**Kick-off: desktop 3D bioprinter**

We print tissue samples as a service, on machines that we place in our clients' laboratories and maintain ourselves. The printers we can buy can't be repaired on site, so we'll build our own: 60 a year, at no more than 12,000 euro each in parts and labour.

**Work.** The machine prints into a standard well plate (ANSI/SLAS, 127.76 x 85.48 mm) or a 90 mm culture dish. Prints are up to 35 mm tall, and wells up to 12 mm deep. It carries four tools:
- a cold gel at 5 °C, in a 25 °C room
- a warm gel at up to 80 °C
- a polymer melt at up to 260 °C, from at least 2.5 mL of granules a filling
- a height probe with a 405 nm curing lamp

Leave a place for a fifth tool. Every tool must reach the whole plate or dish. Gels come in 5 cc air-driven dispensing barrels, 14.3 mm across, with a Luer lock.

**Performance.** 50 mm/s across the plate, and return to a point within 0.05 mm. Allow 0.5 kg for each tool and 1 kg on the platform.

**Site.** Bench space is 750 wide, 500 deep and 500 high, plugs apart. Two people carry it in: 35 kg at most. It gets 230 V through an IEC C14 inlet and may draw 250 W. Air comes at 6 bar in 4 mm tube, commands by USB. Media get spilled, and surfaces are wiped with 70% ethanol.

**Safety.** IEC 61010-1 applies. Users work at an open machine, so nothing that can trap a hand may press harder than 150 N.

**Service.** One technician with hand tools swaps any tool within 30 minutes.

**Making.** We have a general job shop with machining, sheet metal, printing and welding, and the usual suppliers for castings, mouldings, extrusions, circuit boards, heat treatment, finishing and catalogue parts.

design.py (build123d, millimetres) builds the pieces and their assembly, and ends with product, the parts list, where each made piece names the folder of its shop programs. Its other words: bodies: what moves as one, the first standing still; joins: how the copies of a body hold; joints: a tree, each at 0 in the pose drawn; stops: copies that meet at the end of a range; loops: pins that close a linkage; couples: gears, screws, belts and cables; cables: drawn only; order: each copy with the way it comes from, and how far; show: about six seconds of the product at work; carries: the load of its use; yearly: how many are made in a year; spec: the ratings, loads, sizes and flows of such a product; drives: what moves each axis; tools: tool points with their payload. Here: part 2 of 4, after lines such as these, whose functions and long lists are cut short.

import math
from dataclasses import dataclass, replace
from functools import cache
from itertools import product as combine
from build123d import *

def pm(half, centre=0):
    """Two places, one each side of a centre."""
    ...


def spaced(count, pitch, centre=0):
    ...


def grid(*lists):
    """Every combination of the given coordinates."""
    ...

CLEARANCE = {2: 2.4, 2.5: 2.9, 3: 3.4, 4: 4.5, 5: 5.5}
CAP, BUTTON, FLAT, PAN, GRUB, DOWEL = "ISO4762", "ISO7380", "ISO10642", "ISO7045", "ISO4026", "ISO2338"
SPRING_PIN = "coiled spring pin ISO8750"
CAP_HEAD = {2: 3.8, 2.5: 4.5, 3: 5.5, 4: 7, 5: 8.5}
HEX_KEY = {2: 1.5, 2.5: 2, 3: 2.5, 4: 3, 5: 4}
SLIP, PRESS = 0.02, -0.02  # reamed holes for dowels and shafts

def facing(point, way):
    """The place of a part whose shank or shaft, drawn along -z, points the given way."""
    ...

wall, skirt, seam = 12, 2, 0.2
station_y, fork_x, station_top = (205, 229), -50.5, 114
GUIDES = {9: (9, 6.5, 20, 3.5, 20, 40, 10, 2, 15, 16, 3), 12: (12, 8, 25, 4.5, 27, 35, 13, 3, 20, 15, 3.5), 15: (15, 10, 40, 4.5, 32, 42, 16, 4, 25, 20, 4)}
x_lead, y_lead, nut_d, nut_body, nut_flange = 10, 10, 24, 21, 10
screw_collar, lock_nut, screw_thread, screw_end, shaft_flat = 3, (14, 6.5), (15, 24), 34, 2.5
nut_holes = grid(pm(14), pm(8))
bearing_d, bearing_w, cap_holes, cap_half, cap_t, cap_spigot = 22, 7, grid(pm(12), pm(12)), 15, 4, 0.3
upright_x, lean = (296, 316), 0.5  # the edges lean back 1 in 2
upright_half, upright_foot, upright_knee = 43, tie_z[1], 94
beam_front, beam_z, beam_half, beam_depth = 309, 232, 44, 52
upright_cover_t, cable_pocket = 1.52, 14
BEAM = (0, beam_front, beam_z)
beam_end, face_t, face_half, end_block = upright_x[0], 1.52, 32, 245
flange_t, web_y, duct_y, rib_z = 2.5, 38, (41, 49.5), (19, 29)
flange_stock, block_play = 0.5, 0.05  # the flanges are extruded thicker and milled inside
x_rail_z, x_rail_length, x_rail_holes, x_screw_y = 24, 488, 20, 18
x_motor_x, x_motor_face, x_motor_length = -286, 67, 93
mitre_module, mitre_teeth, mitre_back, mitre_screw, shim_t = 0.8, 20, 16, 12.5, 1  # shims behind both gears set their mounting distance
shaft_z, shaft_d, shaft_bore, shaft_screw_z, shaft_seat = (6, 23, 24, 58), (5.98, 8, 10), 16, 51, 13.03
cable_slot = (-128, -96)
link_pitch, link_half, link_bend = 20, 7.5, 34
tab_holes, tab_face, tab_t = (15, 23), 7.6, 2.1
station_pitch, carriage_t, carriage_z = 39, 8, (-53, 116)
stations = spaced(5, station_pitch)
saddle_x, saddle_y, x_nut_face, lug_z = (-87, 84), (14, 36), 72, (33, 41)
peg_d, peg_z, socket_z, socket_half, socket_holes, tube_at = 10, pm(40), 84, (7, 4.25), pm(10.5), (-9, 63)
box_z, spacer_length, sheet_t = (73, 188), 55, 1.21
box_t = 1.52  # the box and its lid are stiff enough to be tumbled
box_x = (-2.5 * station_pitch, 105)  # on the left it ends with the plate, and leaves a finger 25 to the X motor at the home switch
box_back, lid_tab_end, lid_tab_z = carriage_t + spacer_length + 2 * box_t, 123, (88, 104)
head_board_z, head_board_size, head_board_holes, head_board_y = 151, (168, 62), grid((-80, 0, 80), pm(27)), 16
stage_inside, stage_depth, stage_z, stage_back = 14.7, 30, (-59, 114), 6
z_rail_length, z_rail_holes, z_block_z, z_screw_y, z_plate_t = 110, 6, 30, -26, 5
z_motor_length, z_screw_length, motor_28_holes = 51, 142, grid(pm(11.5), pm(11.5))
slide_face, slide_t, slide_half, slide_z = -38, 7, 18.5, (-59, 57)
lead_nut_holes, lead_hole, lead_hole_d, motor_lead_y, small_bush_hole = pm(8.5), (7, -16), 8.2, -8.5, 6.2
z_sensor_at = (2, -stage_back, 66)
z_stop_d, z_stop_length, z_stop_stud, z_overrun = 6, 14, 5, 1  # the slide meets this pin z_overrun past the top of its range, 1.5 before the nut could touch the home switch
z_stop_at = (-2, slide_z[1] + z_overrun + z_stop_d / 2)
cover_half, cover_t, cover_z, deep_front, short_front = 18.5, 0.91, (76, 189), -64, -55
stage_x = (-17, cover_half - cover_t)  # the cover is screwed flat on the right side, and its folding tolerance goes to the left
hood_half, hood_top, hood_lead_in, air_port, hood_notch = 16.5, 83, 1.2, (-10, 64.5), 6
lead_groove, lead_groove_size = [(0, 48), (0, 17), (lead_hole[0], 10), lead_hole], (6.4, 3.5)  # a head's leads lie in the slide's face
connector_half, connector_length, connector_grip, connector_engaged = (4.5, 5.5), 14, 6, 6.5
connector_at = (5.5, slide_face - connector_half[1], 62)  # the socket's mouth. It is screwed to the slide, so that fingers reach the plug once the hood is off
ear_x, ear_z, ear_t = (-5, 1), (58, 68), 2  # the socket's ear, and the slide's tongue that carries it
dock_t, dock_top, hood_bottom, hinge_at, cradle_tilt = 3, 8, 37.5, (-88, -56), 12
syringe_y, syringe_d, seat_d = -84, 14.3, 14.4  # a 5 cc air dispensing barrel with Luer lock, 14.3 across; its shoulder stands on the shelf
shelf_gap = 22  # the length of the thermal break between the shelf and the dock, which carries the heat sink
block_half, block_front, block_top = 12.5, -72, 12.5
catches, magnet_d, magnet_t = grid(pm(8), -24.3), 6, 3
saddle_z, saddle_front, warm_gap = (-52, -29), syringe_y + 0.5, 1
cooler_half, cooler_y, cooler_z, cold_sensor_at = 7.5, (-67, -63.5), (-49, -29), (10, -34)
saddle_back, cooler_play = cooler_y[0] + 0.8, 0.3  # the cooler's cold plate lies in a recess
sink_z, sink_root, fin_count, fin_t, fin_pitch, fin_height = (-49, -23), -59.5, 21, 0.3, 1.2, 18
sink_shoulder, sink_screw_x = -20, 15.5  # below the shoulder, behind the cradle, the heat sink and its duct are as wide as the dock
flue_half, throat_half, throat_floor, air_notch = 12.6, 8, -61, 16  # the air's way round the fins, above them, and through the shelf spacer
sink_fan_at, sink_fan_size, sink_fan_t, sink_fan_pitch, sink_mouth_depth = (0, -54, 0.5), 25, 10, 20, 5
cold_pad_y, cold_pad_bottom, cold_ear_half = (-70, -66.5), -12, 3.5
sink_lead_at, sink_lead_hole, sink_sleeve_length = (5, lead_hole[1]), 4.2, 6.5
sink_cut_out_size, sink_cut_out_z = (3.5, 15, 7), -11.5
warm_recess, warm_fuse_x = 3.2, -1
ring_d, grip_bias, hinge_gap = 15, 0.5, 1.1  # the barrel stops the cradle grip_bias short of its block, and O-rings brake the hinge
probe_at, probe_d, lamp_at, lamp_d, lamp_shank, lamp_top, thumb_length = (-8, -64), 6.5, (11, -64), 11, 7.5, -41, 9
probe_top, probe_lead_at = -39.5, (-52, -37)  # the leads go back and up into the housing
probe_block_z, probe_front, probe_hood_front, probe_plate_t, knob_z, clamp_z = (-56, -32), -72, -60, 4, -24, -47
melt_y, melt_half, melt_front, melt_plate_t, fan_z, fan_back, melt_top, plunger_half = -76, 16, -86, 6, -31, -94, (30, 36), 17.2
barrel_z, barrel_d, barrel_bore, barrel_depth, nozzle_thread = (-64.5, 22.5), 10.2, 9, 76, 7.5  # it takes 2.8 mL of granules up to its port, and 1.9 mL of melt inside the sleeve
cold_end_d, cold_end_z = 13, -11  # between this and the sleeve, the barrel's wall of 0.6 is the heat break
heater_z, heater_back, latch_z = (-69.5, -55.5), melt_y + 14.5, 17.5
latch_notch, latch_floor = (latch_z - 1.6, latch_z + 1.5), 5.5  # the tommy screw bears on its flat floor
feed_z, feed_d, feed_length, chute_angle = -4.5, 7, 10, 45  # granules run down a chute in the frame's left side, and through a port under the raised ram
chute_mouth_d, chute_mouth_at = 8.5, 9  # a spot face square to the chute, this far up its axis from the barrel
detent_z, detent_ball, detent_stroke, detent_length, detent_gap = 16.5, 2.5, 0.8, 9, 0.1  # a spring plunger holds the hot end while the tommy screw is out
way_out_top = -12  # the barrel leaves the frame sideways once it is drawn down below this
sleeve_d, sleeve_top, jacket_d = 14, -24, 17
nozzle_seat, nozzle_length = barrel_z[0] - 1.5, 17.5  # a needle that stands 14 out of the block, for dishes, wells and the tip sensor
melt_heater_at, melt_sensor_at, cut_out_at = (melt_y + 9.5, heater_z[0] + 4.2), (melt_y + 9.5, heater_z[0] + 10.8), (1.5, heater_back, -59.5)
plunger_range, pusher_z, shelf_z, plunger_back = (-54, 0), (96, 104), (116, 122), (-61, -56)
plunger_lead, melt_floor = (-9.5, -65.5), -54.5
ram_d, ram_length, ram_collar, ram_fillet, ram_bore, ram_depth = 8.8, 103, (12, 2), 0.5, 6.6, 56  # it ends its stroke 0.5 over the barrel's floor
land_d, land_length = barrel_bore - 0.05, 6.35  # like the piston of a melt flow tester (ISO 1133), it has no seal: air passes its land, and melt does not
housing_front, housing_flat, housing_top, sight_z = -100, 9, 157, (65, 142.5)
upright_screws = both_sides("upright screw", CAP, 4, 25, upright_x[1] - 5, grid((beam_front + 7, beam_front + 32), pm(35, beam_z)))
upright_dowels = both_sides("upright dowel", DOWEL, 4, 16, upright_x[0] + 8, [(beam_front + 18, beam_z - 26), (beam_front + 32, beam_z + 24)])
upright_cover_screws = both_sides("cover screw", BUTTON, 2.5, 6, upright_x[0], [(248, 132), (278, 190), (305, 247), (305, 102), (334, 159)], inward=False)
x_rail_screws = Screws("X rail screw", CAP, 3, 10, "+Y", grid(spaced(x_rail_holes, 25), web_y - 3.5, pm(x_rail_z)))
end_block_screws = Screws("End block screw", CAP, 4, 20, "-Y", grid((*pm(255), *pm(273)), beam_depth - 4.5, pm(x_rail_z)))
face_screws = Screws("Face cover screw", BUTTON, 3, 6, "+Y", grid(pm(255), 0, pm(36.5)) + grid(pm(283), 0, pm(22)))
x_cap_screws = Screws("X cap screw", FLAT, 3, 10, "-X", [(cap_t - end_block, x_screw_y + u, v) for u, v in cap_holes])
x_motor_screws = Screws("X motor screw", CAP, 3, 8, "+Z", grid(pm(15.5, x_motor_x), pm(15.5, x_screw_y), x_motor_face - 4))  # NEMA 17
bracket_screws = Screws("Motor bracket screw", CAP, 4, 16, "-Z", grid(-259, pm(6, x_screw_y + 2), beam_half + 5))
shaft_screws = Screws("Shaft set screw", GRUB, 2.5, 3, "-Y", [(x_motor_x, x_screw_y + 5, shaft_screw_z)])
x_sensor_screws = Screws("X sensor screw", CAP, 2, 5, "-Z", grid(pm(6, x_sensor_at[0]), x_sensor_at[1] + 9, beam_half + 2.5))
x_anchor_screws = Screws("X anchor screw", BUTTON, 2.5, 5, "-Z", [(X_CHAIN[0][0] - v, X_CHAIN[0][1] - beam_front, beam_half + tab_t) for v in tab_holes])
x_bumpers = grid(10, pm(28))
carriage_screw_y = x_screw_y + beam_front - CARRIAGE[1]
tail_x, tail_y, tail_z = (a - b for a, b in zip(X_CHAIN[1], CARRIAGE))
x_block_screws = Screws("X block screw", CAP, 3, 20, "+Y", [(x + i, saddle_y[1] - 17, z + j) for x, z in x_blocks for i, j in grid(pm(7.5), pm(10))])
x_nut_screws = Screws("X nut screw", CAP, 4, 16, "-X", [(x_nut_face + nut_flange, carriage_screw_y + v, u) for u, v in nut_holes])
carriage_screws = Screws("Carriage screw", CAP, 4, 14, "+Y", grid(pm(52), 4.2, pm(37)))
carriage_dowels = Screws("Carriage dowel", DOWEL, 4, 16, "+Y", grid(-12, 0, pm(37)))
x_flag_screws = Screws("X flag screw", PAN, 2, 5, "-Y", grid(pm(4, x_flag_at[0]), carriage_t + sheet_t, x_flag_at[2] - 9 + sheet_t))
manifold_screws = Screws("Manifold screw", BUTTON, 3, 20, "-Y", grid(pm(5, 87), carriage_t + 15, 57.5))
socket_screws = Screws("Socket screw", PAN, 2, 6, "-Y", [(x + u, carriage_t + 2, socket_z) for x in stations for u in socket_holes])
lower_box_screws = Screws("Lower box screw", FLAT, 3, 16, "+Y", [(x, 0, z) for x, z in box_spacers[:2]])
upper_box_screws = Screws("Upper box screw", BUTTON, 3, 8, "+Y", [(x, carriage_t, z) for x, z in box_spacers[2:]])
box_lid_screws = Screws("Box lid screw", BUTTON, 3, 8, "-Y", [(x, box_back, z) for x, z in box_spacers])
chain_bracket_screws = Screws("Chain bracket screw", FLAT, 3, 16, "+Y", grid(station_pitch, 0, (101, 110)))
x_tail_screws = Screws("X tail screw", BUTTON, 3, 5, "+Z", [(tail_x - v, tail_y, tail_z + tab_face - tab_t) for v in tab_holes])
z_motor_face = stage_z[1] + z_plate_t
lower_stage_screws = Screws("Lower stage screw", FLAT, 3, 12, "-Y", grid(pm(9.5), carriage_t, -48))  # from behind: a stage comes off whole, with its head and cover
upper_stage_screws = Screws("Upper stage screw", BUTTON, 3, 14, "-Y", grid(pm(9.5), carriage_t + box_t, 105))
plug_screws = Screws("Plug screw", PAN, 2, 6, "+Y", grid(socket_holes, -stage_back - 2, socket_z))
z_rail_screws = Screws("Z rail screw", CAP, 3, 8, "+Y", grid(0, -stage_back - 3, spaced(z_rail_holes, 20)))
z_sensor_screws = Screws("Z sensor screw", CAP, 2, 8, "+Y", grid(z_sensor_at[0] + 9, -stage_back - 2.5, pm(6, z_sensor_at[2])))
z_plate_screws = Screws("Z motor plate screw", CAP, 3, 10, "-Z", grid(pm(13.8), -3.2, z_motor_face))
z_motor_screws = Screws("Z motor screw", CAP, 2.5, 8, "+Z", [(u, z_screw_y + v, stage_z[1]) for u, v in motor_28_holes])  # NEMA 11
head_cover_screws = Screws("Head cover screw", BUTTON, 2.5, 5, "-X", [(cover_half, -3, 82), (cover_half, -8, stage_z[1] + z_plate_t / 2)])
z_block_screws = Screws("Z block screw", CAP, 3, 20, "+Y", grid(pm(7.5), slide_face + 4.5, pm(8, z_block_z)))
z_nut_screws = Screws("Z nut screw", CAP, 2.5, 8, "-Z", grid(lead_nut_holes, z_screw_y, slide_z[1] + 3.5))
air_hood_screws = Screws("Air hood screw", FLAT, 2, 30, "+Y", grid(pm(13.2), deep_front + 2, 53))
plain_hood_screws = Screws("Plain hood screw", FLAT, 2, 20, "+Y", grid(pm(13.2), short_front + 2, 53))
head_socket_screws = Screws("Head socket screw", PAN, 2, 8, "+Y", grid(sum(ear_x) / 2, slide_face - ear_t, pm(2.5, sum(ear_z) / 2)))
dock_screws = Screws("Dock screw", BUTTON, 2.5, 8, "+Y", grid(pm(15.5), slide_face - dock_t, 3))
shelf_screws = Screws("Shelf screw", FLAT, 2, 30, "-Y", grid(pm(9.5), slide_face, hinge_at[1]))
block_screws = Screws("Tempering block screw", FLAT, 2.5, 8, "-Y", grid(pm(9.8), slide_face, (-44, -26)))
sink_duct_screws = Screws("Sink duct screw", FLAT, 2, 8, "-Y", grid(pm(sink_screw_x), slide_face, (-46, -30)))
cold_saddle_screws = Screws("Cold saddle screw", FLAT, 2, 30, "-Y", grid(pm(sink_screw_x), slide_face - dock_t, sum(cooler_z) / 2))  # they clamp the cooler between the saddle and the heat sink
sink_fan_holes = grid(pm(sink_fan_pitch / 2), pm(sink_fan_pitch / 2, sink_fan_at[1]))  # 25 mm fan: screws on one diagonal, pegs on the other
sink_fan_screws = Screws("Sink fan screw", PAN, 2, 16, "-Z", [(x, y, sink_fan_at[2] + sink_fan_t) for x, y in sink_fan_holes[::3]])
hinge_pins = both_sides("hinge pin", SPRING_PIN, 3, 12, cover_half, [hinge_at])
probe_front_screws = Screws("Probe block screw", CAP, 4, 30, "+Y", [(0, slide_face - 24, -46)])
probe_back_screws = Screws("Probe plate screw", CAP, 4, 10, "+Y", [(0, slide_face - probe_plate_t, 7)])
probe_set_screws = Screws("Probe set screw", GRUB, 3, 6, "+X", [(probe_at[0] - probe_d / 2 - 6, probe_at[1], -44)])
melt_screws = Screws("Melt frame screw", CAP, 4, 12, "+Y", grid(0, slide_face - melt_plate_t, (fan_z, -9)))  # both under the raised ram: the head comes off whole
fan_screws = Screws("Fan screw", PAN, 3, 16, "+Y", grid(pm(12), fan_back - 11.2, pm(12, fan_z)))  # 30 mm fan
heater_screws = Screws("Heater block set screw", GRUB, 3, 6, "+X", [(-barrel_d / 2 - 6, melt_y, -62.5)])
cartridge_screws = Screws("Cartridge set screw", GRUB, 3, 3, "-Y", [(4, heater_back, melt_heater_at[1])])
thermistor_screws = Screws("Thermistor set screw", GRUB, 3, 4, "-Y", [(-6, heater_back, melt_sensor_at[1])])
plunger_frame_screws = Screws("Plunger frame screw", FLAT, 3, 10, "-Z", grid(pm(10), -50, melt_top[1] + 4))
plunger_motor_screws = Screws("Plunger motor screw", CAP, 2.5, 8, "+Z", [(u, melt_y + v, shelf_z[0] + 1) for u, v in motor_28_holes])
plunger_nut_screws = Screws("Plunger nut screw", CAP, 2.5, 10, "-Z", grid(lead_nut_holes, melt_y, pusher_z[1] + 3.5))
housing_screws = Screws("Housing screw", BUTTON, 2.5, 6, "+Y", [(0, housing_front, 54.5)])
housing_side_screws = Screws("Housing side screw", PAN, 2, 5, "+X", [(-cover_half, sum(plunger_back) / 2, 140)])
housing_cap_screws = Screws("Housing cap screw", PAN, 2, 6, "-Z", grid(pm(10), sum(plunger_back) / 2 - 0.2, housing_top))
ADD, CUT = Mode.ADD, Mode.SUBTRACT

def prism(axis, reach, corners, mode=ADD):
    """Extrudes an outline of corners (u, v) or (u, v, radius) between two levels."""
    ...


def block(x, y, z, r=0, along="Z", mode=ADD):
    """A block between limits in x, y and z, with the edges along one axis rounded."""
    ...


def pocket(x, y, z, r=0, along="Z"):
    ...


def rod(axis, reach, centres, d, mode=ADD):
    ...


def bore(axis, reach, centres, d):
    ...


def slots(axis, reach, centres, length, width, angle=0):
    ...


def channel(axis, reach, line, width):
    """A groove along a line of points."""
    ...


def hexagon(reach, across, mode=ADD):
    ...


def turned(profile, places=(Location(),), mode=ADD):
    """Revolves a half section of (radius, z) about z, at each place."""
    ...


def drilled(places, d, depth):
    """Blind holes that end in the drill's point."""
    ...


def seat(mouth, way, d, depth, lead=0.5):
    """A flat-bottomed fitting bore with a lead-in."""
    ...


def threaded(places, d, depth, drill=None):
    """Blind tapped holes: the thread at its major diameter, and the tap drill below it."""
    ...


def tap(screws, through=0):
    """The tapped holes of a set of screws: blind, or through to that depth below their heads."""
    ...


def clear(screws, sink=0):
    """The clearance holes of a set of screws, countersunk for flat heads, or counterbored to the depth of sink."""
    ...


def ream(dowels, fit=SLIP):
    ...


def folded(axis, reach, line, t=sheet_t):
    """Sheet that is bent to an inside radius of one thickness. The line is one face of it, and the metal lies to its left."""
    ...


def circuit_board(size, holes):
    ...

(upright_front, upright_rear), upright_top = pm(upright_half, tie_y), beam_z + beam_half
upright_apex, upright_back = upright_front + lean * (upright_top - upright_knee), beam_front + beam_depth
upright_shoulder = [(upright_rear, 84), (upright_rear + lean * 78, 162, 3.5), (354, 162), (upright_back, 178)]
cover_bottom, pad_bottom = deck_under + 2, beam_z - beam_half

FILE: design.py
def make_upright_cover():
    low, notch, tip = cover_bottom + seam, (upright_apex - 0.4, pad_bottom - seam), upright_top - 6
    with BuildPart() as cover:
        prism("X", (0, upright_cover_t), [(upright_front, low), (upright_rear, low), *upright_shoulder, (upright_back, notch[1]), notch, (notch[0], tip), (upright_apex - 6 * lean, tip), (upright_front, upright_knee)])
        clear(upright_cover_screws[0].seen_from((upright_x[0], 0, 0)))
    return cover.part


beam_inside = beam_half - flange_t
raw_inside, end_block_half = beam_inside - flange_stock, beam_inside - block_play
beam_section = [(face_t, -beam_half), (beam_depth, -beam_half), (beam_depth, beam_half), (face_t, beam_half), (face_t, raw_inside), (web_y - 1, raw_inside), (web_y - 1, -raw_inside), (face_t, -raw_inside)]
beam_ducts = [(-beam_inside, -rib_z[1]), pm(rib_z[0]), (rib_z[1], beam_inside)]


def make_beam():
    """An extruded channel with three ducts in its back. Its inside is milled: the flanges and the ends of the middle rib locate the end blocks."""
    ends, shoulder = pm(beam_end), x_rail_z - GUIDES[12][0] / 2
    with BuildPart() as beam:
        prism("X", ends, beam_section)
        for z in beam_ducts:
            pocket(ends, duct_y, z)
        pocket(ends, (face_t, web_y), pm(beam_inside))
        block(pm(end_block), (web_y - 1, web_y), pm(shoulder))
        pocket(cable_slot, duct_y, (rib_z[1] + 1, beam_half), 3.5)
        bore("Z", (beam_inside, beam_half), (x_motor_x, x_screw_y), 13.5)
        bore("Z", (beam_inside, beam_half), [seat[:2] for seat in bracket_screws.seats], CLEARANCE[4])
        tap(x_rail_screws)
        clear(end_block_screws, 5)
        for screws in (x_sensor_screws, x_anchor_screws):
            tap(screws, 6)
    return beam.part


def end_block_body(sign):
    side = 0 if sign > 0 else 1
    block((sign * end_block, sign * beam_end), (face_t, web_y), pm(end_block_half))
    for screws in (end_block_screws, face_screws):
        tap(screws)
    tap(upright_screws[side].seen_from(BEAM))
    ream(upright_dowels[side].seen_from(BEAM), PRESS)
    threaded([facing((sign * end_block, y, z), "+X" if sign > 0 else "-X") for y, z in x_bumpers], 4, 7)


def make_drive_block():
    """The left end block: the screw's fixed bearings, the mitre gears and the drive shaft's bearing."""
    with BuildPart() as housing:
        end_block_body(-1)
        pocket((-beam_end - 10, -end_block - 16), (face_t, x_screw_y + 13), (-14, mitre_back + 0.5), 5, "Y")
        seat((-end_block, x_screw_y, 0), "-X", bearing_d, 2 * bearing_w)
        bore("X", (-end_block - 17, -end_block), (x_screw_y, 0), 19)
        seat((x_motor_x, x_screw_y, end_block_half), "-Z", shaft_seat, end_block_half - shaft_z[1] + 5)
        bore("Z", (0, beam_inside), (x_motor_x, x_screw_y), 11.5)
        tap(x_cap_screws)
        tap(bracket_screws)
    return housing.part


def make_tail_block():
    with BuildPart() as housing:
        end_block_body(1)
        seat((end_block, x_screw_y, 0), "+X", bearing_d, 12)
        pocket((end_block + 17, beam_end - 5), (face_t, x_screw_y + 13), pm(15), 5, "Y")
    return housing.part


def make_face_cover():
    with BuildPart() as cover:
        block(pm(beam_end - seam), (0, face_t), pm(beam_half), 1, "Y")
        for sign in (-1, 1):
            pocket(pm(end_block), (0, face_t), (sign * face_half, sign * (beam_half + 2)), 0.8, "Y")
        clear(face_screws)
    return cover.part


def make_x_motor_bracket():
    left, right, y = x_motor_x - 21, x_motor_x + 21, pm(21, x_screw_y)
    foot, neck, under = beam_half + 5, -beam_end, x_motor_face - 6
    side = [(left, beam_half + 0.5), (neck, beam_half + 0.5), (neck, beam_half), (right + 12, beam_half), (right + 12, foot), (right, foot), (right, x_motor_face), (left, x_motor_face),
            (left, under), (neck, under, 4.2), (neck, beam_half + 2.5, 4.2), (left, beam_half + 2.5)]
    with BuildPart() as bracket:
        prism("Y", y, side)
        rod("Z", (beam_half - 6, beam_half), (x_motor_x, x_screw_y), 12.95)  # spigot
        seat((x_motor_x, x_screw_y, x_motor_face), "-Z", 22.1, 2.5)  # NEMA 17 pilot
        bore("Z", (beam_half - 6, x_motor_face), (x_motor_x, x_screw_y), 10.8)
        bore("Y", (x_screw_y, y[1]), (x_motor_x, shaft_screw_z), 4.2)  # the shaft's set screw is tightened last
        clear(x_motor_screws, 20)
        clear(bracket_screws)
    return bracket.part


def make_drive_shaft():
    """Lengthens the X motor's shaft down to the mitre gear."""
    (tip, shoulder, collar, top), (r0, r1, r2) = shaft_z, (d / 2 for d in shaft_d)
    with BuildPart() as shaft:
        turned([(0, tip), (r0 - 0.4, tip), (r0, tip + 0.4), (r0, shoulder), (r1, shoulder), (r1, collar), (r2, collar + 1), (r2, top - 0.4), (r2 - 0.4, top), (0, top)])
        drilled([Pos(0, 0, top)], 5 + SLIP, shaft_bore + 1)
        pocket(pm(r1), (-r1, -shaft_flat), (tip, mitre_back))  # flat for the gear's set screw
        tap(shaft_screws.seen_from((x_motor_x, x_screw_y, 0)), 4)
    return shaft.part


# ================================================================ Carriage
def make_saddle():
    """Rides on the four X blocks. Its lugs reach out through the slots above and below the face cover."""
    front, back = saddle_y
    with BuildPart() as saddle:
        block(saddle_x, saddle_y, pm(lug_z[1]))
        for x, z in grid((-52, -12, 52), (-1, 1)):
            block(pm(6, x), (carriage_t, front), (z * lug_z[0], z * lug_z[1]))
        block((50, x_nut_face), (back, back + 4), pm(20))
        block((50, x_nut_face), (back, back + 9), pm(16))
        pocket((x_nut_face, saddle_x[1] + 10), (front, back), pm(25), 4.2, "Y")
        pocket((saddle_x[0], 50), (carriage_screw_y - 8, back), pm(8))
        pocket((-50, 12), (front + 5, back), pm(31), 6.5, "Y")
        seat((x_nut_face, carriage_screw_y, 0), "-X", nut_d + 0.1, nut_body + 7)  # runs out into the screw's channel
        clear(x_block_screws, 6)
        tap(x_nut_screws)
        tap(carriage_screws)
        ream(carriage_dowels, PRESS)
    return saddle.part


def make_carriage_plate():
    y = (0, carriage_t)
    with BuildPart() as plate:
        block(pm(2.5 * station_pitch), y, carriage_z, 2, "Y")
        pocket((-62, 42), y, (53, 72), 2.2, "Y")
        for x in stations:
            pocket(pm(socket_half[0] + 0.2, x), y, pm(socket_half[1] + 0.2, socket_z), 1.7, "Y")
            for z in peg_z:
                seat((x, 0, z), "+Y", peg_d, 5)
            clear(lower_stage_screws.seen_from((-x, 0, 0)))
            clear(upper_stage_screws.seen_from((-x, 0, 0)))
        clear(carriage_screws, 5)
        ream(carriage_dowels)
        for screws in (lower_box_screws, chain_bracket_screws):
            clear(screws)
        tap(x_flag_screws.only(0))
        for screws in (x_flag_screws.only(1), socket_screws):
            tap(screws, 12)
        tap(manifold_screws, 24)
    return plate.part


def make_carriage_box():
    y, rear, (left, right) = (carriage_t, carriage_t + box_t), box_back - box_t - seam, box_x
    with BuildPart() as box:
        folded("Z", box_z, [(left, rear), (left, y[0]), (right, y[0]), (right, rear)], box_t)
        pocket((right - 2, right), (tail_y - 14, box_back), (box_z[0] - 2, tail_z + 44), 1, "X")  # the chain enters
        for x in stations:
            pocket(pm(13.5, x), y, pm(6, socket_z), 1, "Y")
            clear(upper_stage_screws.seen_from((-x, 0, 0)))
        bore("Y", y, [(u, head_board_z + v) for u, v in head_board_holes], 4.2)
        slots("X", (left, left + 2), grid(38, spaced(7, 8, 150)), 30, 3)
        for screws in (lower_box_screws, upper_box_screws, chain_bracket_screws):
            clear(screws)
    return box.part


def make_box_lid():
    with BuildPart() as lid:
        folded("X", (box_x[0] + box_t + seam, box_x[1] - box_t - seam), [(box_back, 48), (box_back, box_z[1]), (carriage_t + 2 * box_t, box_z[1])], box_t)
        block((box_x[1] - 10, lid_tab_end), (box_back - box_t, box_back), lid_tab_z, 1, "Y")
        slots("Y", (box_back - 2, box_back), grid(spaced(15, 9), 150), 36, 3, 90)
        clear(box_lid_screws)
    return lid.part


def make_chain_bracket():
    under, arm, back, (near, far) = tail_z + tab_face, 101.5, carriage_t + box_t, pm(12.5, tail_y)
    side = [(back, 95), (near, 95, 3.5), (near, under), (far, under), (far, under + 4), (near + 5, under + 4, 3.5), (near + 5, arm, 3), (back + 12, arm, 3.5), (back + 12, 115), (back, 115)]
    with BuildPart() as bracket:
        prism("X", (tail_x - 28, tail_x - 10), side)
        pocket((station_pitch + 5.5, tail_x), (back, near), (arm, 115))  # room for a stage's screw
        tap(chain_bracket_screws)
        tap(x_tail_screws, 7)
    return bracket.part


def make_head_board():
    return circuit_board(head_board_size, head_board_holes)


# ================================================================ Z stage
def make_stage_base():
    with BuildPart() as base:
        block(stage_x, (-stage_depth, 0), stage_z)
        pocket(pm(stage_inside), (-stage_depth, -stage_back), (stage_z[0] + 3, stage_z[1] + 10), 3.5, "Y")
        r = peg_d / 2 - 0.02
        turned([(0, 0), (r, 0), (r, -3.5), (r - 0.5, -4), (0, -4)], [facing((0, 0, z), "+Y") for z in peg_z])
        pocket(pm(socket_half[0] + 1), (-stage_back, 0), pm(socket_half[1] + 1, socket_z), 3.5, "Y")
        bore("Y", (-stage_back, 0), tube_at, small_bush_hole)
        bore("Y", (-stage_back, 0), z_stop_at, 4)
        for screws in (lower_stage_screws, upper_stage_screws, plug_screws, z_rail_screws, z_sensor_screws):
            tap(screws, 16)
        tap(z_plate_screws)
        tap(head_cover_screws.only(0))
    return base.part


def make_z_motor_plate():
    z = (stage_z[1], z_motor_face)
    with BuildPart() as plate:
        block(stage_x, (z_screw_y - 15, 0), z, 1)
        seat((0, z_screw_y, z[1]), "-Z", 22.1, z_plate_t)  # NEMA 11 pilot
        bore("Z", z, (0, motor_lead_y), small_bush_hole)
        clear(z_motor_screws)
        clear(z_plate_screws)
        tap(head_cover_screws.only(1))
    return plate.part

def make_slide():
    back, plate = -stage_back - GUIDES[9][6], slide_face + slide_t
    with BuildPart() as slide:
        block(pm(slide_half), (slide_face, plate), slide_z)
        block(pm(11), (plate, back), (10, slide_z[1]))
        block((ear_x[0] - 1, connector_at[0] + connector_half[0]), (slide_face, plate - 1), (slide_z[1], ear_z[1]))  # tongue for the head's socket
        block(pm(slide_half), (slide_face - dock_t, plate), (slide_z[0] - 2, slide_z[0]))  # the ledge that a head stands on
        block((z_sensor_at[0] + 1, z_sensor_at[0] + 5), (back - 1.5, back), (slide_z[1], z_sensor_at[2] + 2))  # home flag
        drilled([Pos(0, z_screw_y, slide_z[1])], 9.1, 12.5)
        bore("Z", (10, slide_z[1]), (0, z_screw_y), 7)
        channel("Y", (slide_face, slide_face + lead_groove_size[1]), lead_groove, lead_groove_size[0])
        clear(z_block_screws, 5)
        tap(z_nut_screws)
        bore("Y", (slide_face, plate), [seat[::2] for seat in air_hood_screws.seats + head_socket_screws.seats], 2)
        bore("Y", (slide_face, plate), [seat[::2] for seat in dock_screws.seats], 2.5)
        bore("Y", (slide_face, plate), [seat[::2] for seat in melt_screws.seats + probe_front_screws.seats + probe_back_screws.seats], 4)
    return slide.part


def head_cover(front):
    """Front, two sides and top, folded from one blank."""
    bend, top = 2 * cover_t, cover_z[1]
    with BuildPart() as cover:
        folded("Z", (cover_z[0], top - bend - 0.3), [(-cover_half, 0), (-cover_half, front), (cover_half, front), (cover_half, 0)], cover_t)
        for sign in (-1, 1):
            block((sign * cover_half, sign * (cover_half - cover_t)), (front + bend + 0.6, 0), (top - 5, top))
        folded("X", pm(cover_half - bend - 0.6), [(0, top), (front, top), (front, top - 5)], cover_t)
        block(pm(cover_half - cover_t - 0.4), (front + bend + 1.5, 0), (top - cover_t, top))
        clear(head_cover_screws)
    return cover.part


def make_deep_cover():
    return head_cover(deep_front)


def make_short_cover():
    return head_cover(short_front)


air_riser_y = slide_face - 9


def hood_body(front, bottom, left, floor):
    """It runs in the cover with 1 mm of room, and its top is tapered to find the cover's mouth. Its pocket covers the head's connector, with room to draw the plug."""
    right = [(hood_half, bottom, 1.5), (hood_half, hood_top - 3 * hood_lead_in), (hood_half - hood_lead_in, hood_top)]
    prism("Y", (front, slide_face), right + [(-c[0], *c[1:]) for c in reversed(right)])
    prism("X", pm(hood_half), [(front, hood_top - hood_lead_in), (front + hood_lead_in, hood_top), (front, hood_top)], CUT)
    pocket((left, connector_at[0] + connector_half[0] + 0.5), (front + 2.5, slide_face), (floor, hood_top + 10), 3.5, "Y")


def make_air_hood():
    """The middle block of a syringe head: it leads the air from the tube inside the cover to the elbow in front."""
    front = deep_front + 2
    with BuildPart() as hood:
        hood_body(front, hood_bottom, -1, hood_bottom + 2.5)
        pocket((ear_x[0] - 0.5, connector_at[0]), (slide_face - ear_t - 2.2, slide_face), (hood_bottom + 2.5, hood_top + 10), 3.5, "Y")  # for the socket's ear
        slots("Y", (front, front + hood_notch), [(air_port[0], air_port[1] + 14.7)], 40, 10.6, 90)
        threaded([facing((air_port[0], front + hood_notch, air_port[1]), "+Y")], 5, 5.5, 12)
        threaded([Pos(air_port[0], air_riser_y, hood_top)], 5, 5.5, hood_top - air_port[1] - 0.5)
        clear(air_hood_screws)
    return hood.part


def make_plain_hood():
    """Its pocket runs right through, so that it also lifts off behind the plunger frame."""
    with BuildPart() as hood:
        hood_body(short_front + 2, 40.5, -10.5, 30)
        clear(plain_hood_screws)
    return hood.part


# ================================================================ Syringe heads
knuckle_d, cheek_x, dock_face = 6, 13.8, slide_face - dock_t
shelf_half, warm_back = cheek_x - hinge_gap, dock_face - warm_gap
shelf_back, shelf_level = dock_face - shelf_gap, pm(knuckle_d / 2, hinge_at[1])


def make_dock():
    """The back plate of a syringe head. On the cooled head it shuts the heat sink's duct, and spreads its heat into the slide."""
    with BuildPart() as dock:
        thin, top = slide_face - dock_t / 2, hood_bottom - seam
        prism("X", pm(slide_half), [(slide_face, slide_z[0]), (dock_face, slide_z[0]), (dock_face, dock_top), (thin, dock_top + dock_t / 2, 2), (thin, top), (slide_face, top)])
        bore("Y", (dock_face, slide_face), lead_hole, lead_hole_d)
        for screws in (dock_screws, block_screws, sink_duct_screws, shelf_screws):
            clear(screws)
    return dock.part


def make_shelf_spacer():
    """Keeps the dock's heat from the syringe's outlet: with its two stainless screws it passes 0.006 W/K."""
    with BuildPart() as spacer:
        block(pm(shelf_half), (shelf_back, dock_face), shelf_level)
        pocket(pm(6), (dock_face - air_notch, dock_face + 5), shelf_level, 3.5)  # air for the heat sink's fins
        clear(shelf_screws)
    return spacer.part


def make_shelf():
    """The syringe's shoulder stands on it, and the cradle hinges on its knuckles."""
    with BuildPart() as shelf:
        block(pm(shelf_half), (hinge_at[0], shelf_back), shelf_level)
        rod("X", pm(shelf_half), hinge_at, knuckle_d)
        pocket(pm(6), (hinge_at[0] - 10, syringe_y + 7), shelf_level)  # the needle passes
        bore("X", pm(shelf_half), hinge_at, hinge_pins[0].d)
        tap(shelf_screws)
    return shelf.part


def make_cradle():
    """Tilts out to take a syringe. Shut, its magnets press the barrel into the tempered seat. Origin on its hinge."""
    ring, back, top, lintel = syringe_y - hinge_at[0], block_front - hinge_at[0], 36, 20.5
    sole = lambda y, drop: -(drop + y * math.sin(math.radians(cradle_tilt))) / math.cos(math.radians(cradle_tilt))
    shelf = knuckle_d / 2
    with BuildPart() as cradle:
        prism("X", pm(cover_half), [(-3.5, sole(-3.5, 5), 1.5), (back, sole(back, 5), 1), (back, top, 1), (-3.5, top, 1)])
        pocket(pm(cheek_x), (-4, back), (-20, lintel), 2.5, "Y")
        for sign in (-1, 1):  # toes that stop it under the shelf
            prism("X", (sign * 9.5, sign * (cheek_x + 1)), [(9, sole(9, 5)), (back - 1.5, sole(back - 1.5, 5)), (back - 1.5, sole(back - 1.5, shelf)), (9, sole(9, shelf))])
        rod("Z", (lintel, top), (0, ring), 19)
        rod("Z", (top - 5, top), (0, ring), 22)
        block((0, cover_half), (-6, 0), (top - 5, top), 1)  # finger tab
        seat((0, ring + (seat_d + ring_d) / 2 - syringe_d + grip_bias, top), "-Z", ring_d, top - lintel, 0.8)
        pocket(pm(cheek_x), (saddle_front - hinge_at[0] - 0.8, back), (10, saddle_z[1] - hinge_at[1] + 0.5))  # the seat reaches up behind the lintel
        bore("X", pm(cover_half), (0, 0), hinge_pins[0].d + 0.4)
        bore("Y", (back - magnet_t - 0.1, back), [(x, z - hinge_at[1]) for x, z in catches], magnet_d + 0.2)
    return cradle.part


def tempered_seat(bottom):
    """Half of the barrel's round lies in it, and the magnets of the catch sit above it."""
    block(pm(block_half), (saddle_front, block_front), (bottom, saddle_z[1]))
    bore("Z", saddle_z, (0, syringe_y), seat_d)
    bore("Y", (block_front, block_front + magnet_t + 0.1), catches, magnet_d + 0.1)


def symmetric(right):
    """An outline from the corners of its right half."""
    return right + [(-c[0], *c[1:]) for c in reversed(right)]


def make_heat_sink():
    """Skived fins right behind the cooler. Its ears lie on the legs of the duct."""
    with BuildPart() as sink:
        block(pm(slide_half), (cooler_y[1], sink_root), sink_z)
        for x in spaced(fin_count, fin_pitch):
            block(pm(fin_t / 2, x), (sink_root, sink_root + fin_height), sink_z)
        clear(cold_saddle_screws)
    return sink.part


def make_sink_duct():
    """With the dock it shuts the fins in, so that the fan on its top draws all its air up through them, away from the print."""
    (low, high), top, front = sink_z, sink_fan_at[2], cold_pad_y[1]
    with BuildPart() as duct:
        prism("Y", (front, dock_face), symmetric([(slide_half, low), (slide_half, sink_shoulder), (block_half, sink_shoulder), (block_half, top)]))
        pocket(pm(slide_half), (front, cooler_y[1]), (low, cold_pad_bottom))
        pocket(pm(slide_half), (front, sink_root), (low, high + seam))
        taper = high + 1
        prism("Y", (throat_floor, dock_face), symmetric([(flue_half, low), (flue_half, taper, 5), (throat_half, taper + flue_half - throat_half, 2), (throat_half, top)]), CUT)
        bore("Z", (top - sink_mouth_depth, top), sink_fan_at[:2], sink_fan_size - 2)
        turned([(0, 0), (1, 0), (1, 1.5), (0.5, 2), (0, 2)], [Pos(x, y, top) for x, y in sink_fan_holes[1:3]])
        bore("Y", (cooler_y[1], throat_floor), sink_lead_at, sink_lead_hole)
        clear(cold_saddle_screws)
        tap(sink_duct_screws)
        tap(sink_fan_screws)
    return duct.part


def make_cold_saddle():
    """The whole front of the cooled head: all the metal that faces the syringe is on the cooler's cold side."""
    low, high = pm(cold_ear_half, sum(cooler_z) / 2)
    ear = [(block_half, low, 3.5), (slide_half, low, 1.5), (slide_half, high, 1.5), (block_half, high, 3.5)]  # behind the cradle's cheeks
    with BuildPart() as saddle:
        prism("Y", (block_front, saddle_back), symmetric([(block_half, saddle_z[0]), *ear, (block_half, block_top, 1.5)]))
        pocket(pm(block_half), (cold_pad_y[0], saddle_back), (sink_lead_at[1], block_top))  # room for the pad, which keeps the fan's warmth off
        pocket(pm(cooler_half + cooler_play), (cooler_y[0], saddle_back), (cooler_z[0] - cooler_play, cooler_z[1] + cooler_play))
        bore("Y", (cooler_y[0], saddle_back), grid(pm(cooler_half - 0.5), (cooler_z[0] + 0.5, cooler_z[1] - 0.5)), 3.5)  # relief for its corners
        tempered_seat(saddle_z[0])
        pocket(pm(2.5), (saddle_front, block_front - 2), (saddle_z[0], -37), 1.7)
        drilled([facing((cold_sensor_at[0], saddle_back, cold_sensor_at[1]), "-Y")], 2.1, 8.5)  # thermistor
        tap(cold_saddle_screws, dock_face - block_front)
    return saddle.part


sink_cut_out_at = (sink_cut_out_size[0] / 2 - throat_half, throat_floor + sink_cut_out_size[1] / 2, sink_cut_out_z)
warm_heater_at, warm_sensor_at, warm_fuse_at = ((x, warm_back - warm_recess, lead_hole[1]) for x in (lead_hole[0] - 2.2, lead_hole[0] + 2.6, warm_fuse_x))


def make_warming_block():
    """Stands off its dock on washers, so that the heat goes to the syringe."""
    with BuildPart() as warmer:
        prism("Y", (block_front, warm_back), [(-block_half, saddle_z[0], 1.5), (block_half, saddle_z[0], 1.5), (block_half, -7), (-block_half, -7)])
        block(pm(11), (-55, warm_back), (-10, -1), 1.5, "Y")
        tempered_seat(-49)
        channel("Y", (warm_back - warm_recess, warm_back), [(warm_fuse_x, lead_hole[1]), (lead_hole[0] + 1, lead_hole[1])], 7)  # for the leads
        for at, d, depth in ((warm_heater_at, 4.1, 21), (warm_sensor_at, 2.1, 8.5), (warm_fuse_at, 4.1, 12)):
            drilled([facing(at, "-Y")], d, depth)
        tap(block_screws)
    return warmer.part


# ================================================================ Probe head
def make_probe_body():
    low, high = probe_block_z
    with BuildPart() as body:
        block(pm(18), (probe_front, slide_face), probe_block_z)
        chamfer(body.edges().group_by(Axis.Z)[-1].sort_by(Axis.Y)[0], 2)
        plate = slide_face - probe_plate_t
        prism("X", pm(14), [(slide_face, slide_z[0]), (slide_face, 13), (plate, 13), (plate, high, 3.5), (plate - 5, high), (plate - 5, low), (plate, low), (plate, slide_z[0])])
        block((-3.5, 3.5), (probe_hood_front + 2, slide_face), (high, knob_z + 4))
        for (x, y), d in ((probe_at, probe_d), (lamp_at, lamp_shank)):
            drilled([facing((x, y, low), "+Z")], d + 0.1, 20)
            drilled([facing((x, slide_face, probe_lead_at[1]), "-Y")], 4.2, slide_face - y)
            drilled([Pos(x, probe_lead_at[0], high)], 4.2, high - probe_lead_at[1] + 2.5)
        bore("Y", (plate, slide_face), lead_hole, lead_hole_d)
        clear(probe_front_screws, 10)
        seat((0, probe_front, probe_front_screws.seats[0][2]), "+Y", 8, 4, 2.2)
        clear(probe_back_screws)
        threaded([facing((0, probe_hood_front + 2, knob_z), "+Y")], 3, thumb_length - 0.5)
        bore("X", (lamp_at[0], 18), (lamp_at[1], clamp_z), 3)
        bore("X", (-18, probe_at[0]), probe_set_screws.seats[0][1:], 3)
    return body.part


def make_probe_housing():
    low, top, bulge, t = probe_block_z[1] + seam, 40, cover_half + 3.5, 2
    with BuildPart() as housing:
        prism("Y", (probe_hood_front, slide_face), [(-cover_half, low), (bulge, low), (bulge, 7), (cover_half, 10.5, 3.5), (cover_half, top, 1), (-cover_half, top, 1)])
        prism("Y", (probe_hood_front + t, slide_face), [(t - cover_half, low - 1), (bulge - t, low - 1), (bulge - t, 6, 3.5), (cover_half - t, 9.5, 3.5), (cover_half - t, top - t, 3.5), (t - cover_half, top - t, 3.5)], CUT)
        slots("Y", (probe_hood_front, probe_hood_front + t), grid(11.5, spaced(4, 3.4, -16.5)), 15.5, 1.8)
        bore("Y", (probe_hood_front, probe_hood_front + t), (0, knob_z), CLEARANCE[3])
    return housing.part


# ================================================================ Melt head
chute_way = Vector(math.cos(math.radians(chute_angle)), 0, -math.sin(math.radians(chute_angle)))
chute_foot = Vector(-cold_end_d / 2, melt_y, feed_z)  # where its axis meets the barrel
chute_place = Plane(chute_foot, x_dir=(0, 1, 0), z_dir=-chute_way).location
chute_reach = (-feed_d, 18)  # along its axis, from the foot


@cache
def melt_frame_blank():
    """The frame before its chute is cut."""
    floor, window_back, plate = melt_floor, -62, slide_face - melt_plate_t
    with BuildPart() as frame:
        block(pm(melt_half), (melt_front, slide_face), (floor, melt_top[0]))
        block(pm(17.5), (-93, slide_face), melt_top)
        block(pm(melt_half), (plate, slide_face), (slide_z[0], floor))
        block(pm(melt_half), (fan_back, melt_front), (fan_z - 18, fan_z + 16))
        pocket(pm(melt_half), (window_back, plate), (floor + 3, melt_top[0] - 1), 3.5, "X")
        pocket(pm(13), (melt_front, window_back + 4), (20.5, melt_top[0]), 3.5, "Y")
        for z in ((2, 14.5), (-14, -4)):
            pocket(pm(13), (melt_front, melt_y - 5.2), z, 3.5, "Y")  # behind this, a web on the left carries the chute
            pocket((-4.5, 13), (melt_front, window_back + 4), z, 3.5, "Y")
        bore("Y", (fan_back, window_back + 4), (0, fan_z), 26)
        bore("Z", (floor, melt_top[1]), (0, melt_y), cold_end_d + 0.1)
        bore("Z", (floor, fan_z - 7), (0, melt_y), jacket_d + 0.5)
        pocket((-melt_half, 0), pm(7, melt_y), (floor - 5, way_out_top), 3.5, "X")  # the lowered barrel comes out to the left
        bore("X", (-melt_half, 0), (melt_y, detent_z), 4)
        bore("Y", (melt_front, melt_y), (0, latch_z), 3)
        bore("Y", (plate, slide_face), lead_hole, lead_hole_d)
        bore("Z", (melt_top[0] - 4, melt_top[1]), plunger_lead, small_bush_hole)
        pocket(pm(11.5), (window_back - 1, plate - 1), (floor, floor + 6.5), 5)  # for the thermostat and the leads
        clear(melt_screws)
        tap(fan_screws)
        tap(plunger_frame_screws, 12)
    return frame.part


def make_melt_frame():
    (low, top), r, mouth = chute_reach, feed_d / 2, chute_mouth_d / 2
    with BuildPart() as frame:
        add(melt_frame_blank())
        turned([(0, low), (r, low), (r, chute_mouth_at), (mouth, chute_mouth_at), (mouth, top), (0, top)], [chute_place], CUT)
    return frame.part


dimple_depth = detent_stroke - detent_gap + detent_ball / 2 * (math.sqrt(2) - 1)  # a cone of 90 degrees, in which the ball seats


def make_barrel():
    """Hangs by its notch on the tommy screw. It is filled in place, and draws out only to be cleaned."""
    (low, top), r, cold = barrel_z, barrel_d / 2, cold_end_d / 2
    with BuildPart() as barrel:
        turned([(0, low), (r - 0.5, low), (r, low + 0.5), (r, cold_end_z - cold + r), (cold, cold_end_z), (cold, top - 0.5), (cold - 0.5, top), (0, top)])
        drilled([Pos(0, 0, top)], barrel_bore, barrel_depth)
        seat((0, 0, top), "-Z", barrel_bore, 2, 1)
        threaded([facing((0, 0, low), "+Z")], 6, nozzle_thread, 14)
        pocket(pm(cold), (-cold, -latch_floor), latch_notch)
        slots("X", (-cold, 0), [(0, feed_z)], feed_length, feed_d, 90)
        turned([(0, 0), (dimple_depth, 0), (0, -dimple_depth)], [facing((-cold, 0, detent_z), "+X")], CUT)
    return barrel.part


def make_heater_block():
    """The nozzle's hexagon clamps its floor against the end of the barrel."""
    (low, top), step, front = heater_z, heater_z[0] + 8.5, melt_y - 9
    with BuildPart() as heater:
        block(pm(12.3), (melt_y - 11, heater_back), (low, step), 1)
        block(pm(11), (front, heater_back), (step, top), 1)
        for x, z in (((-14, 1.5), (step, step + 2)), ((7, 14), (step, step + 2)), ((-7.5, 8), (top - 1.8, top + 3))):
            pocket(x, (front, front + 1.5), z, 0.9, "Y")
        rod("Z", (top, sleeve_top), (0, melt_y), sleeve_d)
        seat((0, melt_y, sleeve_top), "-Z", barrel_d + 0.1, sleeve_top - barrel_z[0], 0.3)
        bore("Z", (nozzle_seat, barrel_z[0]), (0, melt_y), 6.2)
        bore("Z", (low, nozzle_seat), (0, melt_y), 11)  # takes a socket spanner
        bore("X", pm(13), melt_heater_at, 4 + SLIP)
        drilled([facing((-11, *melt_sensor_at), "+X")], 2.1, 8.2)
        bore("X", (-13, 0), heater_screws.seats[0][1:], 3)
        tap(cartridge_screws, 5)
        threaded(thermistor_screws.places, 3, 6.5)
        threaded([facing(cut_out_at, "-Y")], 4, 5.5)
    return heater.part


def make_plunger_frame():
    base, nose = melt_top[1], housing_front + sheet_t
    with BuildPart() as frame:
        block(pm(plunger_half), plunger_back, (base, housing_top - sheet_t))
        block(pm(plunger_half), (plunger_back[1], -44), (base, base + 4))
        prism("X", pm(7.5), [(nose, base), (plunger_back[1], base), (plunger_back[1], base + 10), (plunger_back[0], base + 10), (plunger_back[0], base + 5, 3.5), (nose + 9, base + 5, 3.5), (nose + 9, 60), (nose, 60)])
        block(pm(15), (melt_y - 15, plunger_back[0]), (shelf_z[0] + 1, shelf_z[1]))
        bore("Z", (shelf_z[0], shelf_z[1]), (0, melt_y), 22.1)  # NEMA 11 pilot
        bore("Z", (base, base + 5), (0, melt_y), ram_d + 1.2)
        bore("Y", plunger_back, [seat[::2] for seat in plain_hood_screws.seats], 5.2)  # for the screwdriver
        clear(plunger_motor_screws)
        clear(plunger_frame_screws)
        tap(housing_screws, 12)
        for screws in (housing_side_screws, housing_cap_screws):
            tap(screws)
    return frame.part


def make_pusher():
    """Holds the ram under the nut. Its flat heel slides on the frame and keeps the nut from turning."""
    with BuildPart() as pusher:
        block(pm(12.5), pm(7.5, melt_y), pusher_z)
        block(pm(7.5), (melt_y, plunger_back[0] - 0.08), (pusher_z[0] + 2.5, pusher_z[1]))
        bore("Z", pusher_z, (0, melt_y), ram_d + 2 * ram_fillet + 0.2)
        bore("Z", (pusher_z[1] - ram_collar[1], pusher_z[1]), (0, melt_y), ram_collar[0] + 0.2)
        tap(plunger_nut_screws, 12)
    return pusher.part


def make_ram():
    """Hardened, and ground on its land, which runs in the barrel's reamed bore."""
    r, land, (collar_d, collar_t), heel = ram_d / 2, land_d / 2, ram_collar, land_length - ram_length
    with BuildPart() as ram:
        turned([(0, -ram_length), (land - 0.4, -ram_length), (land, 0.4 - ram_length), (land, heel), (r, heel + 0.5), (r, -collar_t), (collar_d / 2, -collar_t), (collar_d / 2, 0), (0, 0)])
        fillet(ram.edges().filter_by(GeomType.CIRCLE).filter_by_position(Axis.Z, -collar_t, -collar_t).sort_by(SortBy.RADIUS)[0], ram_fillet)
        drilled([Location()], ram_bore, ram_depth)
    return ram.part


housing_facet = cover_half - housing_flat
housing_line = [(-cover_half, plunger_back[1]), (-cover_half, housing_front + housing_facet), (-housing_flat, housing_front),
                (housing_flat, housing_front), (cover_half, housing_front + housing_facet), (cover_half, plunger_back[1])]


def make_plunger_housing():
    with BuildPart() as housing:
        folded("Z", (melt_top[1] + seam, housing_top), housing_line)
        slots("Y", (housing_front, housing_front + sheet_t), [(0, sum(sight_z) / 2)], sight_z[1] - sight_z[0], 7.5, 90)
        clear(housing_screws)
        clear(housing_side_screws)
    return housing.part


def make_housing_cap():
    side, front, flat = cover_half - sheet_t - 0.3, housing_front + sheet_t + 0.3, housing_flat - 0.7
    with BuildPart() as cap:
        right = [(flat, front, 1), (side, front + side - flat, 1), (side, plunger_back[1] + 0.5)]
        prism("Z", (housing_top - sheet_t, housing_top), right + [(-c[0], *c[1:]) for c in reversed(right)])
        clear(housing_cap_screws)
    return cap.part


# ================================================================ Bought parts
@cache
def make_fastener(kind, d, length):
    r, tip = d / 2, 0.12 * d
    head = {CAP: [(CAP_HEAD.get(d, 0) / 2, 0), (CAP_HEAD.get(d, 0) / 2, 0.9 * d), (CAP_HEAD.get(d, 0) / 2 - 0.1 * d, d), (0, d)],
            BUTTON: [(0.95 * d, 0), (0.95 * d, 0.08 * d), (0.86 * d, 0.22 * d), (0.66 * d, 0.42 * d), (0.4 * d, 0.55 * d), (0, 0.55 * d)],
            PAN: [(d if d < 3 else 2.8, 0), (d if d < 3 else 2.8, 0.35 * d), (0.8 * d, 0.62 * d), (0.53 * d, 0.8 * d), (0, 0.8 * d)],
            FLAT: [(1.12 * d, 0), (0, 0)], GRUB: [(0, 0)]}[kind]
    neck, top = -0.62 * d if kind == FLAT else 0, head[-1][1]
    with BuildPart() as screw:
        turned([(0, -length), (r - tip, -length), (r, tip - length), (r, neck), *head])
        if kind == PAN:
            pocket(pm(0.4 * d), pm(0.1 * d), (top - 0.45 * d, top))
            pocket(pm(0.1 * d), pm(0.4 * d), (top - 0.45 * d, top))
        else:
            hexagon((top - 0.45 * d, top), {CAP: HEX_KEY[d], GRUB: d / 2}.get(kind, 0.64 * d), CUT)
    return screw.part


def make_pin(kind, d, length):
    """A dowel, or a spring pin squeezed nearly to its hole."""
    with BuildPart() as pin:
        rod("Z", (0, length), (0, 0), d if kind == DOWEL else d + 0.04)
        chamfer(pin.edges().filter_by(GeomType.CIRCLE), 0.1 * d)
        if kind == SPRING_PIN:
            bore("Z", (0, length), (0, 0), 0.6 * d)
    return pin.part


def make_o_ring(inside, cord=1.5):
    with BuildPart() as o_ring:
        Torus((inside + cord) / 2, cord / 2)
    return o_ring.part


def ring(inside, outside, height):
    with BuildPart() as part:
        rod("Z", (0, height), (0, 0), outside)
        if inside:
            bore("Z", (0, height), (0, 0), inside)
    return part.part


def hex_ring(inside, across, height):
    with BuildPart() as nut:
        hexagon((0, height), across)
        bore("Z", (0, height), (0, 0), inside)
    return nut.part


def make_stud_buffer(d, height, thread, length):
    """A rubber cylinder on a threaded stud: feet and bumpers."""
    with BuildPart() as buffer:
        turned([(0, -length), (thread / 2, -length), (thread / 2, 0), (d / 2, 0), (d / 2, height - 1), (d / 2 - 1, height), (0, height)])
    return buffer.part


def make_stop_pin():
    r = z_stop_d / 2
    with BuildPart() as pin:
        turned([(0, -z_stop_stud), (2, -z_stop_stud), (2, 0), (r, 0), (r, z_stop_length - 0.4), (r - 0.4, z_stop_length), (0, z_stop_length)])
        hexagon((z_stop_length - 3, z_stop_length), HEX_KEY[4], CUT)
    return pin.part


def make_rail(size, length, count):
    width, height, pitch, sunk = GUIDES[size][:4]
    with BuildPart() as rail:
        block(pm(length / 2), pm(width / 2), (0, height))
        for sign in (-1, 1):
            pocket(pm(length / 2), (sign * (width / 2 - 0.7), sign * width), (height - 3.2, height - 1.6))
        bore("Z", (0, height), grid(spaced(count, pitch), 0), 3.5)
        bore("Z", (height - sunk, height), grid(spaced(count, pitch), 0), 6)
    return rail.part


def guide_holes(size):
    top, _, across, along, depth = GUIDES[size][6:]
    return [((x, y, top), (x, y, top - depth)) for x, y in grid(pm(along / 2), pm(across / 2))]


def make_guide_block(size):
    width, height, _, _, wide, length, top, under = GUIDES[size][:8]
    with BuildPart() as carrier:
        block(pm(length / 2 - 5), pm(wide / 2), (under, top))
        block(pm(length / 2), pm(wide / 2 - 0.3), (under, top - 0.4))  # end caps and wipers
        pocket(pm(length), pm(width / 2 + 0.04), (0, height + 0.04))
        for sign in (-1, 1):
            block(pm(length / 2 - 5), (sign * (width / 2 - 0.6), sign * (width / 2 + 1)), (height - 3.16, height - 1.64))  # the rows of balls
        for mouth, floor in guide_holes(size):
            bore("Z", (floor[2], top), mouth[:2], 3)
    return carrier.part


def stator_body(frame, length, pilot, shaft, corner):
    half = frame / 2
    eighth = [(half, half - corner), (half - corner, half)]
    prism("Z", (0, length), [(x * c - y * s, x * s + y * c) for c, s in ((1, 0), (0, 1), (-1, 0), (0, -1)) for x, y in eighth])
    rod("Z", (-1.6 if frame > 50 else -2, 0), (0, 0), pilot)
    bore("Z", (-2, 8), (0, 0), shaft + 0.1)
    bore("Z", (7, min(length, 50) - 7), (0, 0), 0.55 * frame + 0.2)


def make_rotor(frame, length, shaft, reach, flat=0):
    with BuildPart() as rotor:
        rod("Z", (-reach, 8), (0, 0), shaft)
        rod("Z", (7.05, min(length, 50) - 7.05), (0, 0), 0.55 * frame)
        if flat:
            pocket(pm(shaft), (-shaft, 0.5 - shaft / 2), (-reach, flat - reach))
    return rotor.part


def make_y_motor():
    with BuildPart() as motor:
        stator_body(56.4, 56, 38.1, 6.35, 15)
        block(pm(28.2), pm(28.2), (0, 5), 4)
        bore("Z", (0, 5), (0, 0), 6.45)
        bore("Z", (0, 5), grid(pm(23.57), pm(23.57)), 5.1)
        block((28.2, 32), pm(7), (38, 54))  # outlet of the motor and encoder leads
    return motor.part


def make_x_motor():
    """A closed-loop stepper, with its encoder and driver in the finned cap."""
    body = x_motor_length - 6
    with BuildPart() as motor:
        stator_body(42, 48, 22, 5, 2.5)
        prism("Y", pm(21), [(-20, 48), (20.5, 48), (20.5, body + 3), (-10, body + 3), (-10, body), (-17, body), (-20, body - 3)])
        for x in spaced(7, 4.6, 5):
            block(pm(1.3, x), pm(21), (body + 3, x_motor_length))
        block(pm(14), (21, 27), (60, 74))  # sockets
        rod("Y", (-22.2, -19), (-16.5, 7.5), 4.5)  # earth screw
        bore("Z", (0, 5), grid(pm(15.5), pm(15.5)), 3)
    return motor.part


def make_small_motor(length):
    with BuildPart() as motor:
        stator_body(28, length, 22, 6, 2)
        bore("Z", (0, 4), motor_28_holes, 2.5)
        block(pm(5), (14, 17), (length - 12, length - 4))  # lead outlet
    return motor.part


def make_lead_nut():
    with BuildPart() as nut:
        block(pm(12), pm(4.75), (0, 3.5), 3)
        rod("Z", (-12, 0), (0, 0), 9)
        bore("Z", (-12, 3.5), (0, 0), 6.06)
        bore("Z", (0, 3.5), grid(lead_nut_holes, 0), CLEARANCE[2.5])
    return nut.part


def make_ball_screw(length):
    """Origin at the shoulder of the fixed end, whose journal, M8 x 1 thread and flatted drive end point to -z."""
    end, neck = -screw_end, -screw_thread[1]
    with BuildPart() as screw:
        turned([(0, end), (2.6, end), (3, end + 0.4), (3, neck), (4, neck), (4, 0), (6, 0), (6, length), (4, length), (4, length + 8.5), (3.5, length + 9), (0, length + 9)])
        pocket((-4, -shaft_flat), pm(4), (end, neck - 1))
    return screw.part


def make_ball_nut():
    with BuildPart() as nut:
        rod("Z", (0, nut_flange), (0, 0), 40)
        block(pm(20), pm(15), (0, nut_flange), mode=Mode.INTERSECT)
        rod("Z", (-nut_body, 0), (0, 0), nut_d)
        bore("Z", (-nut_body, nut_flange), (0, 0), 12.06)
        bore("Z", (0, nut_flange), nut_holes, CLEARANCE[4])
    return nut.part


def make_coupling():
    with BuildPart() as coupling:
        rod("Z", (0, 24), (0, 0), 19)
        bore("Z", (0, 12), (0, 0), 6)
        bore("Z", (12, 24), (0, 0), 6.35)
        for k, z in enumerate(spaced(4, 2.4, 12)):
            pocket(pm(10), (-10, 4.5) if k % 2 else (-4.5, 10), pm(0.3, z))
        for z in ((0, 8.2), (15.8, 24)):
            pocket((0, 10), pm(0.4), z)
    return coupling.part

def make_mitre_gear():
    """A straight bevel gear of 45 degrees. Origin at the apex of its pitch cone, hub toward +z."""
    r, m = mitre_module * mitre_teeth / 2, mitre_module
    inner, lean45 = 0.68, math.sqrt(0.5)
    flank = [(-1.5 * m, 0.96 * m), (-0.6 * m, 0.88 * m), (0, 0.71 * m), (0.5 * m, 0.51 * m), (0.96 * m, 0.26 * m)]  # height over the pitch line, half thickness
    heel = [Vector(r + h * lean45, sign * w, r - h * lean45) for sign in (1, -1) for h, w in flank[::sign]]
    root = (r - 1.25 * m * lean45, r + 1.25 * m * lean45)
    with BuildPart(mode=Mode.PRIVATE) as tooth:
        loft([Face(Wire.make_polygon([p * k for p in heel])) for k in (inner, 1)], ruled=True)
    with BuildPart() as gear:
        turned([(3, root[1] * inner - 0.05), (root[0] * inner - 0.05, root[1] * inner - 0.05), (root[0] + 0.05, root[1] + 0.05), (6.5, 9.7), (6.5, mitre_back), (3, mitre_back)])
        with PolarLocations(0, mitre_teeth, 90 / mitre_teeth):
            add(tooth.part)
        bore("Y", (-7, 0), (0, mitre_screw), 3)
    return gear.part


def make_home_switch():
    with BuildPart() as switch:
        block(pm(3), (0, 12), (0, 16))
        pocket(pm(3), (0, 6), (6.6, 12.6))
        block(pm(9), (6, 12), (0, 2.5), 2)
        bore("Z", (0, 2.5), grid(pm(6), 9), CLEARANCE[2])
    return switch.part


def make_tip_sensor():
    with BuildPart() as fork:
        block(pm(8.4), pm(11.5), (0, 3))
        block(pm(8.4), pm(5.5), (3, station_top - 100), 1)
        pocket(pm(2.8), pm(6), (5, 20))
        bore("Z", (0, 3), grid(0, pm(8.5)), CLEARANCE[2])
    return fork.part


def chain_cheeks(x, inner, other=None):
    """The cheeks round one pivot of a drag chain: inner ones carry the pins, outer ones the holes."""
    way = 1 if inner else -1
    for sign in (-1, 1):
        y = (sign * 7.5, sign * 9.9) if inner else (sign * 10.1, sign * 12.5)
        rod("Y", y, (x, 0), 2 * link_half)
        if other is None:
            block((x, x + way * 12), y, pm(link_half - 1))
        else:
            prism("Y", y, [(x, -link_half), (other - way * 1.5, -link_half), (other - way * 6.2, link_half), (x, link_half)])
            bore("Y", y, (other, 0), 2 * link_half + 0.4)
        rod("Y", (sign * 9, sign * (11.6 if inner else 11.8)), (x, 0), 6 if inner else 6.2, ADD if inner else CUT)


def make_chain_link():
    with BuildPart() as link:
        block((8, 12), pm(11), pm(link_half))
        pocket((0, link_pitch), pm(7.5), pm(5.5))
        block((3, 17), pm(7.5), (-link_half, -5.5))
        block((6.5, 13.5), pm(7.5), (5.5, link_half))
        chain_cheeks(link_pitch, False, 0)
        chain_cheeks(0, True, link_pitch)
    return link.part


def make_chain_end(inner):
    way = 1 if inner else -1
    with BuildPart() as end:
        block((way * 9, way * 28), pm(12.5), (-tab_face, tab_t - tab_face))
        chain_cheeks(0, inner)
        bore("Z", (-tab_face, 0), [(way * v, 0) for v in tab_holes], CLEARANCE[3])
    return end.part


def make_stop_switch():
    with BuildPart() as switch:
        turned([(0, -46), (10.5, -46), (10.5, -18), (11, -18), (11, 0), (13.5, 0), (13.5, 4), (12, 6), (7.05, 6), (7.05, -8), (0, -8)])
    return switch.part


def make_stop_button():
    with BuildPart() as button:
        turned([(0, -3.9), (7, -3.9), (7, 12), (13, 13), (15.3, 15), (15.3, 22), (14.3, 23.4), (8, 24.2), (0, 24.5)])
    return button.part


def make_mains_inlet():
    with BuildPart() as inlet:
        block(pm(34), pm(16), (0, 3), 5)
        block(pm(23.8), pm(13.8), (-30, 0), 3.5)
        prism("Z", (-14, 3), [(-20, -10, 1), (4, -10, 1), (4, 5, 1), (-1, 10, 1), (-15, 10, 1), (-20, 5, 1)], CUT)
        for x, y in ((-15, -2), (-8, 2), (-1, -2)):
            block(pm(1, x), pm(2, y), (-14, -1))
        block((9, 21), pm(9), (3, 6), 1)  # rocker
        bore("Z", (0, 3), grid(pm(29), 0), CLEARANCE[3])
    return inlet.part


def make_fuse_holder():
    with BuildPart() as holder:
        turned([(0, -33), (5.2, -33), (5.2, -12), (6, -12), (6, 0), (7.5, 0), (7.5, 2.5), (5.5, 2.5), (5.5, 7.5), (5, 8), (0, 8)])
        pocket(pm(0.6), pm(4), (6.5, 8))
    return holder.part
